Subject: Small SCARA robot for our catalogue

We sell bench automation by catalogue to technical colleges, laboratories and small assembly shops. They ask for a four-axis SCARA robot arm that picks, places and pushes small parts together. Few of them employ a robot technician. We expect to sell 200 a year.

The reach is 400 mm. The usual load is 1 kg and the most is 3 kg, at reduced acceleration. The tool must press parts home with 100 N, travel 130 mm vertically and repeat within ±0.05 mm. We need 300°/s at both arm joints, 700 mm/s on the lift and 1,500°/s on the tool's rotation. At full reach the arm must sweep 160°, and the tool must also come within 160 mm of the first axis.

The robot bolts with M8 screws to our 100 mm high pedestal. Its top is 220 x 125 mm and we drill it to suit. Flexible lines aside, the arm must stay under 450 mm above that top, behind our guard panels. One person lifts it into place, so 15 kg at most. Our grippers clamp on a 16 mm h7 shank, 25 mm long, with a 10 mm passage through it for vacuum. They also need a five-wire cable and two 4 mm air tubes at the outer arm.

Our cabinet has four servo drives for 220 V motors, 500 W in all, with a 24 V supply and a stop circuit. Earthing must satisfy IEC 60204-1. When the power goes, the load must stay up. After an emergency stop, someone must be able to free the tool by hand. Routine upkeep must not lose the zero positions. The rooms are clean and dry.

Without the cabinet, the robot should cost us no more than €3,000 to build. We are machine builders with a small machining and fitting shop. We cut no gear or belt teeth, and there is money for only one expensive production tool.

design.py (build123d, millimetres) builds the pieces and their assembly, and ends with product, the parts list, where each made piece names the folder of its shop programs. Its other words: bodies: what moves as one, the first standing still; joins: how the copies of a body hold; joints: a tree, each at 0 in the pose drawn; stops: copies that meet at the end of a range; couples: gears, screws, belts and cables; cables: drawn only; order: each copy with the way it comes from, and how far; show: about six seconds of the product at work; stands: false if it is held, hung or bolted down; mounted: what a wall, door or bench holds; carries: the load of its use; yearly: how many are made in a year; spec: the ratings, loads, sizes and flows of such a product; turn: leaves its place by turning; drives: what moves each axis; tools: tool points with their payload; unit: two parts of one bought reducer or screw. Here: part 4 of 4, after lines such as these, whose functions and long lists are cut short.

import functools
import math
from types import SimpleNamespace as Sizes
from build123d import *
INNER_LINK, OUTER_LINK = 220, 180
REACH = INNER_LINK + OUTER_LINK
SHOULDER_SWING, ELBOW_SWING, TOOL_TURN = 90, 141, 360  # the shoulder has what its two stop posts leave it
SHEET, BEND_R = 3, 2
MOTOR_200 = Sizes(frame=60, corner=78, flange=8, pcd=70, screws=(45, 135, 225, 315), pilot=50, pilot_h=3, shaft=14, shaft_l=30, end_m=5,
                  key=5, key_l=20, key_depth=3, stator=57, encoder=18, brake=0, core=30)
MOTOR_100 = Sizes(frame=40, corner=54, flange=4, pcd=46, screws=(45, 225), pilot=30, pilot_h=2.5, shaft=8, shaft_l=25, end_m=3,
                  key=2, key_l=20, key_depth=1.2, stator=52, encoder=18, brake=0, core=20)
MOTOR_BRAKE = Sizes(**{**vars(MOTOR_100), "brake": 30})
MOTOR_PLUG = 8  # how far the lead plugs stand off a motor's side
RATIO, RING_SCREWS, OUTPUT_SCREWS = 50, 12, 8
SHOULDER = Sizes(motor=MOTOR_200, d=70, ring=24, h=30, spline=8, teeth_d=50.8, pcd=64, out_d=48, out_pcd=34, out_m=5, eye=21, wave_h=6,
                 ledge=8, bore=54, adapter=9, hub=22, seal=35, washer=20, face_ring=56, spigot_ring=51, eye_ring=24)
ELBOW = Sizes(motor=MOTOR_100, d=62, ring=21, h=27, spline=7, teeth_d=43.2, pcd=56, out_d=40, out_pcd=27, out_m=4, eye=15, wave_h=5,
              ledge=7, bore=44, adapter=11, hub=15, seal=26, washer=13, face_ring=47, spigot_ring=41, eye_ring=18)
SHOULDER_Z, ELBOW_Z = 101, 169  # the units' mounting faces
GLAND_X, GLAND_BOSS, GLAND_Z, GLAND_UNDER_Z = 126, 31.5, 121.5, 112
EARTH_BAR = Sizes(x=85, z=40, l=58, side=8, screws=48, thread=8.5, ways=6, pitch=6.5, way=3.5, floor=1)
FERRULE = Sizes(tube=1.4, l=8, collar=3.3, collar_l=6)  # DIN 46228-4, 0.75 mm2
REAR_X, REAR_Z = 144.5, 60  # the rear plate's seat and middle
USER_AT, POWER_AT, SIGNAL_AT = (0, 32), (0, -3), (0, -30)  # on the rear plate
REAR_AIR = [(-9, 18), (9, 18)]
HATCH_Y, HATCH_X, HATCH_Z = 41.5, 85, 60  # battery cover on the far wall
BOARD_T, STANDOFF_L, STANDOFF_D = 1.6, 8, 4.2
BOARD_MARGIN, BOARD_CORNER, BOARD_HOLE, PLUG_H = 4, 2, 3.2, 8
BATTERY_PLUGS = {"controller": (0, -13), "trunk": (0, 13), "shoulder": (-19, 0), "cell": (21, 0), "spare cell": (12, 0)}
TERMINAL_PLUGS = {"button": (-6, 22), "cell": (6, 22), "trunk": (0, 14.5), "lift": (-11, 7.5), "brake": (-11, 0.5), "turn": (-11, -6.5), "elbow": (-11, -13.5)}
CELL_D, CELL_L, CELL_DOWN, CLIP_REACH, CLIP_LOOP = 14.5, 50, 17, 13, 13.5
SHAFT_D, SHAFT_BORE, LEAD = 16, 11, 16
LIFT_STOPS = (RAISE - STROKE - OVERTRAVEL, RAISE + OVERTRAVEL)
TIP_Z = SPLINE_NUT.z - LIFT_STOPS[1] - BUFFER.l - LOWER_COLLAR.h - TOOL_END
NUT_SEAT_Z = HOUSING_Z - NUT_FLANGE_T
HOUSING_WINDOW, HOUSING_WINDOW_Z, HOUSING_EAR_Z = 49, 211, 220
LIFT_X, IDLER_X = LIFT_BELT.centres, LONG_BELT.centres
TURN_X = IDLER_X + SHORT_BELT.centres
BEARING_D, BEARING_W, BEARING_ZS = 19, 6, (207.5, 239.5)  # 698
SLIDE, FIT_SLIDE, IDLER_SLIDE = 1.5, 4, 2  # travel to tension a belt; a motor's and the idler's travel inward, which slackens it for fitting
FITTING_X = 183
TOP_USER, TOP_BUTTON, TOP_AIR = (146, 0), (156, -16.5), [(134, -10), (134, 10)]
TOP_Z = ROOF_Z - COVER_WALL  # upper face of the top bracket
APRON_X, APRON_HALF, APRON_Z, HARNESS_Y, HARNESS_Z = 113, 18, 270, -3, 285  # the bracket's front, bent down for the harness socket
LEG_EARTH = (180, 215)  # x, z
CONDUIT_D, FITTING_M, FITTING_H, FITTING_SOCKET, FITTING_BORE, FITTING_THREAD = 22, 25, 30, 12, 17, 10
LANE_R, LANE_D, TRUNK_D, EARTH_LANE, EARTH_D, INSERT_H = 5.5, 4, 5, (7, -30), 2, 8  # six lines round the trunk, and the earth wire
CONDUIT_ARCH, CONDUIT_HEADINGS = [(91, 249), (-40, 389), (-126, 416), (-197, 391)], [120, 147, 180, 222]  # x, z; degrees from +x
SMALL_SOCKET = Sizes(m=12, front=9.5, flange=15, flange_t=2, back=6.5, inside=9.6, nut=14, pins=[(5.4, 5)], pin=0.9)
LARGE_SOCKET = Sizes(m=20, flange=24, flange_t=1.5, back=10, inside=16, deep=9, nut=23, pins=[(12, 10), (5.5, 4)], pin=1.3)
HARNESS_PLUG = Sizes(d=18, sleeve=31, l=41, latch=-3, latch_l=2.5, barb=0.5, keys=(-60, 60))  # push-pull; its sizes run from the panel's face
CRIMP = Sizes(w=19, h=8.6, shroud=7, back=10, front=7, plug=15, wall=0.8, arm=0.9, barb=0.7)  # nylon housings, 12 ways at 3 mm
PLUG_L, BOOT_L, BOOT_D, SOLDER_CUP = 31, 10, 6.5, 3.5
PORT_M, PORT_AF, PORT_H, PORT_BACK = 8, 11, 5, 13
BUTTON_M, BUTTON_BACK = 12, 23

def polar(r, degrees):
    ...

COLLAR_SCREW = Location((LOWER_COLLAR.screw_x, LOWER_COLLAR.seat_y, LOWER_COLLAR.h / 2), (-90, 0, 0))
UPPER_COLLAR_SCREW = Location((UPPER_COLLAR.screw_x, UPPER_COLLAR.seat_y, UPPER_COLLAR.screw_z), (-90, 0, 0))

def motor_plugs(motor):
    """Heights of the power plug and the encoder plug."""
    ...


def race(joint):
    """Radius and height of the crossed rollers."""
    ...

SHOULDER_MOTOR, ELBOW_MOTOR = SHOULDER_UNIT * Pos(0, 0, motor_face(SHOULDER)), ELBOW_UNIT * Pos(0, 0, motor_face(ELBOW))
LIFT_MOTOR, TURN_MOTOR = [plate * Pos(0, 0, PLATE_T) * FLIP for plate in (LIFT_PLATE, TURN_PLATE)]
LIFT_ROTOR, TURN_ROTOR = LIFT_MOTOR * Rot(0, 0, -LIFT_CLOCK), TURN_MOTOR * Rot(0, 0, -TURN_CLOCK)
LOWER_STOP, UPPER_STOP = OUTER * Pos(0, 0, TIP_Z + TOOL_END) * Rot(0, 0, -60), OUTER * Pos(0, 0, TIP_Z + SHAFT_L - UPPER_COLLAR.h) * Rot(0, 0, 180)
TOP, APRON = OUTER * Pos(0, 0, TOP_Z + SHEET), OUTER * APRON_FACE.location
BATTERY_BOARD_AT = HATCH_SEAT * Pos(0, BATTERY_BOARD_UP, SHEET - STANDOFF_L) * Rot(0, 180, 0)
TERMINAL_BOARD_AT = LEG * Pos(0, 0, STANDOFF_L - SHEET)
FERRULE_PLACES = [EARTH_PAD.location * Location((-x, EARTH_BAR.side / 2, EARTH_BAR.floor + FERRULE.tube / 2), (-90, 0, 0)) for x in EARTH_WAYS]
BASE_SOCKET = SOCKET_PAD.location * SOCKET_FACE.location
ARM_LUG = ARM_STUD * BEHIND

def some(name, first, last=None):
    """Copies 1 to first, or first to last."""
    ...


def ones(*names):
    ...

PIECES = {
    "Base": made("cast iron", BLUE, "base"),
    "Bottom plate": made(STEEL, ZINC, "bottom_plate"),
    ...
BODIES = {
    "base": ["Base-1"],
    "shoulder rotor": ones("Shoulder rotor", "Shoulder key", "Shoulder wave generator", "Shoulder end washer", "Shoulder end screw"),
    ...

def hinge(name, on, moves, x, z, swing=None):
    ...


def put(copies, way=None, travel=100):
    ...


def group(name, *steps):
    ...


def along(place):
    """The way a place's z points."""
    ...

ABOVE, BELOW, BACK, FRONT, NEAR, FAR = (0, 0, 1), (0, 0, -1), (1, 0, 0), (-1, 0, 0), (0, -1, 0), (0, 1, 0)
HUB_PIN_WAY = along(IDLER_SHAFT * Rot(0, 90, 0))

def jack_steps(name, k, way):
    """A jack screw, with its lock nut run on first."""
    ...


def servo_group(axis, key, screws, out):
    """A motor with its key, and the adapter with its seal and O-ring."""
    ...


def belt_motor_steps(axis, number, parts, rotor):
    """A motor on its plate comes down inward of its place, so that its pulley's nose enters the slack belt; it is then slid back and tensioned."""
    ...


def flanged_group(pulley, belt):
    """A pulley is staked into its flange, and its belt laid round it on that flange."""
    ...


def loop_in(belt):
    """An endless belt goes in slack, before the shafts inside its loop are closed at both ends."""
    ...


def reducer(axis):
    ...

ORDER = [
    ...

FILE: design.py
    group("outer arm",
          put("Chassis-1"),
          put("Ring dowel-2", BELOW, 25),
          put("Elbow face ring-1", BELOW, 20),
          put(reducer("Elbow"), BELOW, 40),
          servo_group("Elbow", "Motor key-1", some("Elbow motor screw", 2), BELOW),
          put("@Elbow motor", ABOVE, 60),
          put(some("Elbow ring screw", 12), BELOW, 50),
          put("Elbow end washer-1", BELOW, 30),
          put("Elbow end screw-1", BELOW, 30),
          put("Elbow output ring-1", BELOW, 10),
          group("spline nut", put(ones("Spline nut ring", "Spline nut")), put("Spline pulley-1", ABOVE, 20), put(some("Nut pulley screw", 6), ABOVE, 20)),
          put("@spline nut", ABOVE, 80),
          group("idler",
                group("idler spindle", put("Idler shaft-1"), put(["Idler bearing inner ring-1", "Idler bearing outer ring-1"], BELOW, 60),
                      put("Idler spacer-1", ABOVE, 40), put(["Idler bearing inner ring-2", "Idler bearing outer ring-2"], ABOVE, 15)),
                put("Idler bracket-1"), put("@idler spindle", ABOVE, 95), put(some("Washer", 13, 14), ABOVE, 10), put(some("Bearing keeper screw", 2), ABOVE, 20),
                put("Idler pulley-1", BELOW, 50), put("Hub pin-2", HUB_PIN_WAY, 30), loop_in("Long belt-1"),
                flanged_group("Idler wheel", "Short belt-1"), put("@Idler wheel", BELOW, 25), put("Hub pin-1", HUB_PIN_WAY, 70)),
          {"put": ["@idler"], "path": [[-IDLER_SLIDE, 0, 0], [0, 0, 70]]},  # the slack long belt goes over the spline pulley in plain view
          put(some("Washer", 9, 12), ABOVE, 45),
          put(some("Idler bracket screw", 4), ABOVE, 65),
          *jack_steps("Idler jack", 1, FRONT), *jack_steps("Idler jack", 2, FRONT),  # the long belt is tensioned and its bracket clamped first
          # on the bench the lift belt goes into the housing on its pulley, with its loop out of the window
          group("shaft", put(ones("Tool shaft", "Screw nut", "Screw nut ring")), put("Nut housing-1", BELOW, 200), put(some("Nut flange screw", 2), ABOVE, 20),
                flanged_group("Screw pulley", "Lift belt-1"), put("@Screw pulley", BELOW, 180), put(some("Nut pulley screw", 7, 12), BELOW, 175),
                put("Drop buffer-1", ABOVE, 120), put("Upper collar-1", ABOVE, 15), {"put": ["Shaft snap ring-1"], "in_place": "opened"},
                put("Upper collar screw-1", along(UPPER_STOP * UPPER_COLLAR_SCREW), 35),
                put("Hose nipple-1", ABOVE, 20), put("Hose sleeve-1", ABOVE, 30)),
          put("@shaft", ABOVE, 290),
          put(some("Housing screw", 4), ABOVE, 120),
          *belt_motor_steps("Lift", 1, ("stator", "rotor", "brake", "encoder"), LIFT_ROTOR),
          *belt_motor_steps("Turn", 2, ("stator", "rotor", "encoder"), TURN_ROTOR),
          put("Lift buffer-1", BELOW, 55),
          put("Lower collar-1", BELOW, 50),
          put("Lower collar screw-1", along(LOWER_STOP * COLLAR_SCREW), 25)),
    put("@outer arm", ABOVE, 140),
    put(some("Elbow output screw", 8), BELOW, 30),
    group("top bracket", put("Top bracket-1"), put(some("Standoff", 5, 8), FAR, 15), put("Terminal board-1", NEAR, 60), put(some("Board screw", 5, 8), NEAR, 60),
          put("Harness socket-1", BACK, 25), put("Harness socket nut-1", FRONT, 20),
          put("Arm earth screw-1", NEAR, 20), put("Earth lug-1", FAR, 12), put("Lock washer-4", FAR, 12), put("Earth nut-1", FAR, 12)),
    put("@top bracket", ABOVE, 150),
    put(some("Leg screw", 2), ABOVE, 140),
    put(ones("Conduit fitting", "Fitting insert"), ABOVE, 20),  # the finished harness's lower ends go down through the tapped hole first
    group("rear plate", put("Rear plate-1"), put("User socket-1", FRONT, 25), put("User socket nut-1", BACK, 20),
          put(ones("Power socket", "Signal socket") + some("Air port", 2), BACK, 25), put(some("Controller socket nut", 2) + some("Air port nut", 2), FRONT, 25)),
    put("@rear plate", BACK, 40),
    put(some("Rear plate screw", 4), BACK, 25),
    {"put": ["Base socket-1"], "path": [[-15, 0, 0], [0, 70, 0]]},
    {"put": ["Base plug-1"], "path": [[12, 0, 0], [0, 70, 0]]},
    {"put": some("Earth ferrule", EARTH_BAR.ways), "path": [[0, 0, FERRULE.l + 0.5], [0, 80, 0]]},
    put(some("Earth way screw", EARTH_BAR.ways), FAR, 90),
    group("battery cover", put("Battery cover-1"), put(some("Standoff", 4), FAR, 15), put("Battery board-1", NEAR, 15), put(some("Board screw", 4), NEAR, 15),
          group("cell", put("Encoder cell-1"), {"put": ["Cell clip-1"], "in_place": "opened"}), put("@cell", NEAR, 25), put("Cell clip screw-1", NEAR, 25)),
    put("@battery cover", FAR, 40),
    put(some("Battery cover screw", 4), FAR, 25),
    put("Bottom plate-1", BELOW, 15),
    put(some("Bottom screw", 6), BELOW, 20),
    put("Cover-1", ABOVE, 200),
    put(["Cover screw-1", "Cover screw-3", "Cover screw-5"], NEAR, 25),
    put(["Cover screw-2", "Cover screw-4", "Cover screw-6"], FAR, 25),
    {"put": ["Harness plug-1"], "path": [[22, 0, 0], [0, 0, 70]]},  # it, the trunk and the button's lead are plugged in through the roof's window
    group("top plate", put("Top plate-1"), put(["Conduit fitting-2", "Fitting insert-2"], ABOVE, 20), put("Conduit nut-1", BELOW, 15),
          put("User socket-2", BELOW, 25), put("User socket nut-2", ABOVE, 15),
          put(["Brake button-1", *some("Air port", 3, 4)], ABOVE, 30), put(["Brake button nut-1", *some("Air port nut", 3, 4)], BELOW, 30)),
    put("@top plate", ABOVE, 40),
    put(some("Roof screw", 4), ABOVE, 20),
    put(["User plug-1", "User plug boot-1"], BACK, 20),
    put(["User plug-2", "User plug boot-2"], ABOVE, 20),
]


def conduit_path(r=0, angle=0, past=0):
    """The conduit's middle line from base to elbow, or a lane that winds half a turn round it and runs past the fittings' sockets."""
    line = [(GLAND_X, GLAND_Z + FITTING_SOCKET - past), (GLAND_X, GLAND_Z + FITTING_H), *CONDUIT_ARCH,
            (FITTING_X - REACH, TOP.position.Z + FITTING_H), (FITTING_X - REACH, TOP.position.Z + FITTING_SOCKET - past)]
    slopes = [(0, 1), (0, 1), *[polar(1, a) for a in CONDUIT_HEADINGS], (0, -1), (0, -1)]
    bodies = ["base"] * 3 + ["inner arm"] * (len(line) - 5) + ["outer arm"] * 2
    offsets = [polar(r, angle + lay) for lay in (0, 0, 36, 72, 108, 144, 180, 180)]
    return [[body, [x + out * dz, across, z - out * dx], [dx, 0, dz]] for body, (x, z), (dx, dz), (out, across) in zip(bodies, line, slopes, offsets)]


def lane(r, angle):
    return conduit_path(r, angle, FITTING_SOCKET + FITTING_THREAD)


def in_base(*points):
    return [["base", list(p), list(way)] for p, way in points]


def in_arm(*points):
    return [["outer arm", [p[0] - REACH, *p[1:]], list(way)] for p, way in points]


def cable(d, finish, through):
    return {"d": d, "finish": finish, "through": through}


def plug_z(place, motor, which):
    return (place * Pos(0, 0, motor_plugs(motor)[which])).position.Z


PINS_X = REAR_X - LARGE_SOCKET.back - SOLDER_CUP
POWER_Z, SIGNAL_Z, PLUG_Y = REAR_Z + POWER_AT[1], REAR_Z + SIGNAL_AT[1], -(MOTOR_100.frame + MOTOR_PLUG) / 2
ON_BATTERY = {name: tuple((BATTERY_BOARD_AT * Pos(*p, BOARD_T + PLUG_H)).position) for name, p in BATTERY_PLUGS.items()}
ON_TERMINAL = {name: tuple((TERMINAL_BOARD_AT * Pos(p[0] + REACH, p[1], BOARD_T + PLUG_H)).position) for name, p in TERMINAL_PLUGS.items()}
POWER, SIGNAL, AIR, EARTH = "#e07818 plastic", "#3a8a4a plastic", "#5fb4f0 plastic", "#c8c820 plastic"
SHOULDER_PLUG_X, USER_PINS, PORTS_X = MOTOR_200.frame / 2 + MOTOR_PLUG, SMALL_SOCKET.back + SOLDER_CUP, REAR_X + SHEET - PORT_BACK
SHOULDER_POWER_Z = plug_z(SHOULDER_MOTOR, MOTOR_200, 0)
ON_EARTH_BAR = [tuple((p * Pos(0, 0, FERRULE.collar_l)).position) for p in FERRULE_PLACES]


def into_plug(y, z):
    return (APRON_X + HARNESS_PLUG.l, HARNESS_Y + y, HARNESS_Z + z), FRONT


def from_socket(y, z):
    return (APRON_X - SHEET - LARGE_SOCKET.back - SOLDER_CUP, HARNESS_Y + y, HARNESS_Z + z), FRONT


def from_inlet(y, z):
    return (PINS_X, y, POWER_Z + z), FRONT


def from_base_plug(z):
    return tuple(BASE_SOCKET.position + Vector(CRIMP.plug, 0, z)), BACK


def at_base_socket(z, way):
    return tuple(BASE_SOCKET.position + Vector(-CRIMP.back, 0, z)), way


# Supplies, all fused in the controller's cabinet, where the two-channel stop circuit cuts the drives and the brake output:
#   drives 1 to 4, 220 V three-phase, 1.5 A rated and 4.6 A peak (200 W), 1.1 A and 3.3 A (100 W): 12 pins of the upper rear socket (9 A a pin). Three 0.75 mm2 cores run to
#     the shoulder motor, nine of 0.3 mm2 to the base socket (5 A a pin); from its plug one 4 x 0.3 mm2 cable for each motor of the outer arm, through the harness plug
#   5 V 0.4 A and four RS-485 pairs: lower rear socket, battery board, shoulder encoder; trunk, terminal board, elbow, lift and turn encoders
#   brake output, 24 V 0.3 A from a relay contact in the stop circuit: the same way to the terminal board, a diode, the lift motor's brake
#   standby 24 V 0.3 A, which no stop cuts: the same way to the terminal board, the release button, the brake; so the shaft can be freed with the drives dead
#   3.6 V 0.2 mA from the cell: its fuse, a diode and a resistor on the battery board, all four encoders. With the trunk unplugged, 1.5 F on the terminal board
#     keeps the outer arm's three for 100 minutes, and a spare cell in that board's service socket for as long as need be
#   earth: one pin of the upper rear socket, the earth bar in the base, whose six conductors are all 0.75 mm2 in ferrules: the inlet, the shoulder motor,
#     three contacts of the base socket, which the outer arm's motors' 0.3 mm2 cores reach in crimp contacts of that size, and, through the harness plug,
#     the top bracket's earth screw; the seats of bar and screws and the joints' faces are left bare of paint
#   user's line, 30 V 0.5 A, and two air tubes: rear plate to top plate
# The conduit harness is finished on the bench, with the top plate and all its plugs. Its lower ends (base plug, trunk plug, the user's socket, a ferrule and two tubes)
# pass the base's M25 hole one by one, so it is changed without soldering. Every line to the rear plate has a loop that lets the plate come 60 mm off its seat.
CABLES = [
    cable(CONDUIT_D, "black plastic", conduit_path()),
    # power to the shoulder motor and to the base socket
    cable(LANE_D, POWER, in_base(from_inlet(3, -4), ((87, 1, 102), (-0.8, -0.6, 0.1)), ((SHOULDER_PLUG_X, 0, SHOULDER_POWER_Z), FRONT))),
    cable(TRUNK_D, POWER, in_base(from_inlet(0, 5), ((92, 3, 20), (-0.9, 0.5, -0.5)), ((42, 4, 47), (-0.2, -0.4, 1)), at_base_socket(4, BACK))),
    # for the elbow, turn and lift motors from the base plug to the harness plug; their loops let the top plate be lifted aside
    cable(LANE_D, POWER, in_base(from_base_plug(6), ((119, -18, 79), (1, 0.1, 0.1)), ((131, -10, 93), (-0.1, 0.5, 0.9))) + lane(LANE_R, 300)
          + in_arm(((200, -3, 271), (0.4, -1, -0.2)), ((190, -27, 298), (-1, 0.6, 0.8)), into_plug(3, -1))),
    cable(LANE_D, POWER, in_base(from_base_plug(-6), ((118, -17, 72), (1, 0, 0.2))) + lane(LANE_R, 0)
          + in_arm(((208, -1, 271), (0, -0.7, -0.9)), ((183, -34, 278), (-0.9, 0.1, 1)), into_plug(0, 3))),
    cable(LANE_D, POWER, in_base(from_base_plug(0), ((129, 4, 87), (0.2, 0.3, 0.8))) + lane(LANE_R, 60)
          + in_arm(((200, -20, 258), (1, 0.8, -0.6)), ((202, 3, 260), (-0.9, 0.9, 0.6)), into_plug(-3, -1))),
    # from the harness socket to these motors
    cable(LANE_D, POWER, in_arm(from_socket(-5, 0), ((83, -15, 270), (0.2, -0.7, -0.9)), ((129, -31, 243), (1, -0.2, -0.5)),
                                ((OUTER_LINK - 7, PLUG_Y, plug_z(ELBOW_MOTOR, MOTOR_100, 0)), BACK))),
    cable(LANE_D, POWER, in_arm(from_socket(0, -5), ((82, -15, 262), (0.3, -0.7, -1)), ((TURN_X - 7, PLUG_Y, plug_z(TURN_MOTOR, MOTOR_100, 0)), BACK))),
    cable(LANE_D, POWER, in_arm(from_socket(0, 5), ((80, -16, 275), (-0.1, -0.6, -1)), ((LIFT_X + 7, PLUG_Y, plug_z(LIFT_MOTOR, MOTOR_BRAKE, 0)), FRONT))),
    # to and from the battery board; their loops let the battery cover come 80 mm off its seat
    cable(TRUNK_D, SIGNAL, in_base(((PINS_X, 0, SIGNAL_Z), FRONT), ((103, -5, 22), (-0.9, -0.3, -0.4)), ((55, -18, 36), (-0.2, 0.3, 1)), (ON_BATTERY["controller"], FAR))),
    cable(3, SIGNAL, in_base(((SHOULDER_PLUG_X, 0, plug_z(SHOULDER_MOTOR, MOTOR_200, 1)), BACK), ((104, -15, 25), (0.6, -0.1, 1)), (ON_BATTERY["shoulder"], FAR))),
    cable(2, "red plastic", in_base(((HATCH_X + CELL_L / 2, HATCH_Y - CELL_D / 2 - 1, HATCH_Z - CELL_DOWN), BACK), ((117, 21, 58), (-0.4, -0.6, 1)), (ON_BATTERY["cell"], FAR))),
    cable(TRUNK_D, SIGNAL, in_base((ON_BATTERY["trunk"], NEAR), ((62, -21, 91), (0.3, -1, 0.4)), ((106, -24, 94), (1, 1, -0.8))) + lane(0, 0)
          + in_arm(((207, -11, 270), (0, -1, -0.5)), ((194, -31, 275), (-1, -0.2, 0.9)), (ON_TERMINAL["trunk"], FAR))),
    # from the terminal board
    cable(3, SIGNAL, in_arm((ON_TERMINAL["elbow"], NEAR), ((170, 4, 271), (0.1, -1, -0.1)), ((OUTER_LINK, PLUG_Y, plug_z(ELBOW_MOTOR, MOTOR_100, 1) + 6), BELOW))),
    cable(3, SIGNAL, in_arm((ON_TERMINAL["turn"], NEAR), ((161, -9, 269), (-0.6, -0.9, -0.7)), ((TURN_X + 6, PLUG_Y, plug_z(TURN_MOTOR, MOTOR_100, 1)), FRONT))),
    cable(3, SIGNAL, in_arm((ON_TERMINAL["lift"], NEAR), ((157, -5, 294), (-1, -0.5, 0.6)), ((105, -21, 307), (-1, 0, 0.2)),
                            ((LIFT_X + 6, PLUG_Y, plug_z(LIFT_MOTOR, MOTOR_BRAKE, 1)), FRONT))),
    cable(2.5, "grey plastic", in_arm((ON_TERMINAL["brake"], NEAR), ((144, -8, 272), (-1, -0.5, 0)), ((93, -22, 283), (-1, 0, 0.2)),
                                      ((LIFT_X + 4, PLUG_Y, LIFT_MOTOR.position.Z + MOTOR_BRAKE.stator + MOTOR_BRAKE.brake / 2), FRONT))),
    cable(2, "grey plastic", in_arm((ON_TERMINAL["button"], NEAR), ((174, -11, 308), (0.3, -1, 0)), ((185, -34, 265), (-0.9, 0.4, -0.6)),
                                    ((*TOP_BUTTON, TOP.position.Z - BUTTON_BACK), ABOVE))),
    # the user's line and air tubes
    cable(LANE_D, "grey plastic", in_base(((REAR_X - USER_PINS, 0, REAR_Z + USER_AT[1]), FRONT), ((91, 18, 90), (-0.8, -0.4, -0.1)), ((87, -4, 89), (0.8, -0.9, 0.2))) + lane(LANE_R, 180)
          + in_arm(((162, -1, 296), (-1, 0, -0.1)), ((*TOP_USER, TOP_Z - USER_PINS), ABOVE))),
    cable(LANE_D, AIR, in_base(((PORTS_X, REAR_AIR[0][0], REAR_Z + REAR_AIR[0][1]), FRONT), ((109, -12, 64), (-1, -1, -0.3)), ((106, -33, 78), (0.6, -0.2, 1))) + lane(LANE_R, 240)
          + in_arm(((146, 4, 295), (-1, 0.1, 0.2)), ((*TOP_AIR[1], TOP.position.Z - PORT_BACK), ABOVE))),
    cable(LANE_D, AIR, in_base(((PORTS_X, REAR_AIR[1][0], REAR_Z + REAR_AIR[1][1]), FRONT), ((108, 17, 62), (-0.9, 0.4, -0.1)), ((92, 21, 76), (-0.1, -0.3, 1))) + lane(LANE_R, 120)
          + in_arm(((157, -10, 294), (-1, -0.1, -0.2)), ((*TOP_AIR[0], TOP.position.Z - PORT_BACK), ABOVE))),
    # earth, 0.75 mm2: the shoulder motor, the base socket's three contacts, the inlet, the outer arm
    cable(EARTH_D, EARTH, in_base(((SHOULDER_PLUG_X, -4, SHOULDER_POWER_Z + 4), BACK), ((53, -13, 54), (0.9, -0.9, 1)), (ON_EARTH_BAR[0], BELOW))),
    cable(EARTH_D, EARTH, in_base(at_base_socket(-8, FRONT), ((67, -23, 63), (0.3, -1, -1)), (ON_EARTH_BAR[1], BELOW))),
    cable(EARTH_D, EARTH, in_base(at_base_socket(-5, FRONT), ((66, -24, 66), (0.2, -0.9, -0.8)), (ON_EARTH_BAR[2], BELOW))),
    cable(EARTH_D, EARTH, in_base(at_base_socket(-2, FRONT), ((67, -24, 69), (0.4, -1, -1)), (ON_EARTH_BAR[3], BELOW))),
    cable(EARTH_D, EARTH, in_base(from_inlet(-5, -3), ((132, -5, 54), (-0.1, 0, 0)), ((98, 24, 55), (-0.6, 0.2, 1)), (ON_EARTH_BAR[4], BELOW))),
    cable(EARTH_D, EARTH, in_base((ON_EARTH_BAR[5], ABOVE), ((133, -28, 80), (0.7, 1, 0.6))) + lane(*EARTH_LANE)
          + in_arm(((201, 7, 279), (0.4, -0.7, -1)), ((174, -36, 251), (-1, 0.2, 0.8)), into_plug(0, -5))),
    cable(EARTH_D, EARTH, in_arm(from_socket(5, 0), ((91, 13, 270), (0.9, 0.6, -0.8)), ((152, 30, 247), (0.9, 0.3, -0.4)),
                                 ((LEG_EARTH[0], ARM_LUG.position.Y + 2.15, LEG_EARTH[1] + 16), BELOW))),
]

product = {
    "name": "Four-axis SCARA robot, 400 mm reach",
    "yearly": 200,
    "pieces": PIECES,
    "bodies": BODIES,
    # screws on shafts, collars, pulleys and reducers are set with thread locker, those that pass into a reducer's grease with thread sealant
    "joins": [*[[ring, "Inner arm-1", "press"] for ring in some("Cap ring", 2)],  # squeezed O-rings, which let go when a cap is drawn
              *[[pin, "Inner arm-1", "press"] for pin in ["Elbow stop pin-1", *some("Output dowel", 2)]], ["Ring dowel-1", "Base-1", "press"], ["Ring dowel-2", "Chassis-1", "press"],
              ["Lift buffer-1", "Lower collar-1", "glue"], ["Drop buffer-1", "Screw nut ring-1", "glue"],
              ["Hose nipple-1", "Tool shaft-1", "glue"], ["Hose sleeve-1", "Hose nipple-1", "snap"],
              *[[f"{pulley}-1", f"{pulley} flange-1", "stake"] for pulley in ("Screw pulley", "Idler wheel")],
              ["Elbow stop sleeve-1", "Elbow stop pin-1", "glue"], *[[f"Shoulder stop sleeve-{k}", f"Stop post-{k}", "glue"] for k in (1, 2)],
              *[[f"{axis} lip seal-1", f"{axis} adapter-1", "press"] for axis in ("Shoulder", "Elbow")],
              *[[post, "Battery cover-1", "press"] for post in some("Standoff", 4)], *[[post, "Top bracket-1", "press"] for post in some("Standoff", 5, 8)],
              *[[ring, "Idler shaft-1", "press"] for ring in some("Idler bearing inner ring", 2)],
              *[[pin, other, "press"] for pin, hub in zip(some("Hub pin", 2), ones("Idler wheel", "Idler pulley")) for other in (hub, "Idler shaft-1")],
              ["Lower collar-1", "Tool shaft-1", "clamp"], ["Upper collar-1", "Tool shaft-1", "clamp"], ["Cell clip-1", "Encoder cell-1", "clamp"],
              ["Harness plug-1", "Harness socket-1", "snap"], ["Base socket-1", "Socket bracket-1", "snap"], ["Base plug-1", "Base socket-1", "snap"]],
    "joints": [hinge("shoulder", "base", "inner arm", 0, SHOULDER_Z + race(SHOULDER)[1], SHOULDER_SWING),
               hinge("elbow", "inner arm", "outer arm", -INNER_LINK, ELBOW_Z - race(ELBOW)[1], ELBOW_SWING),
               hinge("turn", "outer arm", "spline nut", -REACH, NUT_SEAT_Z, TOOL_TURN),
               # the lift can run from buffer to buffer; the controller keeps to STROKE, OVERTRAVEL short of each
               {"name": "lift", "type": "slide", "on": "spline nut", "moves": "tool shaft", "at": [-REACH, 0, NUT_SEAT_Z], "axis": [0, 0, 1], "range": list(LIFT_STOPS)},
               hinge("shoulder rotor", "base", "shoulder rotor", 0, SHOULDER_MOTOR.position.Z),
               hinge("elbow rotor", "outer arm", "elbow rotor", -INNER_LINK, ELBOW_MOTOR.position.Z),
               hinge("screw nut", "outer arm", "screw nut", -REACH, HOUSING_EAR_Z),
               hinge("lift rotor", "outer arm", "lift rotor", LIFT_X - REACH, LIFT_MOTOR.position.Z),
               hinge("idler", "outer arm", "idler", IDLER_X - REACH, BEARING_ZS[1]),
               hinge("turn rotor", "outer arm", "turn rotor", TURN_X - REACH, TURN_MOTOR.position.Z)],
    "stops": [{"joint": "lift", "at": LIFT_STOPS[1], "between": ["Lift buffer-1", "Spline nut-1"]}, {"joint": "lift", "at": LIFT_STOPS[0], "between": ["Upper collar-1", "Drop buffer-1"]}],
    "couples": [{"follows": "shoulder rotor", "drive": "shoulder", "ratio": -RATIO, "between": ["Shoulder wave generator-1", "Shoulder flexspline-1"], "unit": True},
                {"follows": "elbow rotor", "drive": "elbow", "ratio": RATIO, "between": ["Elbow wave generator-1", "Elbow flexspline-1"], "unit": True},
                # the screw nut and the lift motor also follow the turn, one to one at the nut; only the lift is coupled here
                {"follows": "screw nut", "drive": "lift", "ratio": -360 / LEAD, "between": ["Screw nut-1", "Tool shaft-1"], "unit": True},
                {"follows": "lift rotor", "drive": "screw nut", "between": ["Lift motor pulley-1", "Screw pulley-1"], "belt": "Lift belt-1"},
                {"follows": "idler", "drive": "turn", "between": ["Idler pulley-1", "Spline pulley-1"], "belt": "Long belt-1"},
                {"follows": "turn rotor", "drive": "idler", "between": ["Turn motor pulley-1", "Idler wheel-1"], "belt": "Short belt-1"}],
    # shoulder and elbow: 50 to 1, rated and capped at what the reducers bear. Lift: 0.32 N m x 48/36 on a 16 mm lead, less losses; full speed takes 4000 rpm.
    # Turn: 0.32 N m x 60/18 x 48/16, less losses, capped at what the long belt bears. It still lacks the brake that it needs: a stop shorts its motor, and 3 kg asks 0.08 N m of the spline nut,
    # against some 0.2 N m of drag in that nut's preloaded bearing, the two belts and the motor's seal
    "drives": [{"joint": "shoulder", "by": ["Shoulder stator-1", "Shoulder rotor-1"], "rated": 16.7, "peak": 38, "speed": 360},
               {"joint": "elbow", "by": ["Elbow stator-1", "Elbow rotor-1"], "rated": 10.8, "peak": 22.5, "speed": 360},
               {"joint": "lift", "by": ["Lift stator-1", "Lift rotor-1"], "rated": 130, "peak": 390, "speed": 800, "brake": True, "with": "turn"},
               {"joint": "turn", "by": ["Turn stator-1", "Turn rotor-1"], "rated": 2.6, "peak": 6, "speed": 1800}],
    "tools": [{"on": "Tool shaft-1", "at": [-REACH, 0, TIP_Z], "payload_kg": 3}],
    "cables": CABLES,
    "order": ORDER,
    "show": [{"move": {"lift": 50}, "seconds": 0.5},
             {"move": {"shoulder": 45, "elbow": 75, "turn": -120}, "seconds": 1},
             {"move": {"lift": -30}, "seconds": 0.5},
             {"move": {"lift": 50}, "seconds": 0.5},
             {"move": {"shoulder": -50, "elbow": -80, "turn": 220}, "seconds": 1.5},
             {"move": {"lift": -30}, "seconds": 0.5},
             {"move": {"lift": 50}, "seconds": 0.5},
             {"move": {"shoulder": 0, "elbow": 0, "turn": 0, "lift": 0}, "seconds": 1}],
    "carries": [{"on": ["Tool shaft-1"], "newtons": 30}],
    "stands": False,
    "mounted": ["Base-1"],
    "spec": {"grams": 12000, "volts": 220, "watts": 500, "loads": [{"on": "Tool shaft-1", "newtons": 100, "way": [0, 0, 1], "at": [-REACH, 0, TIP_Z]}]},
}
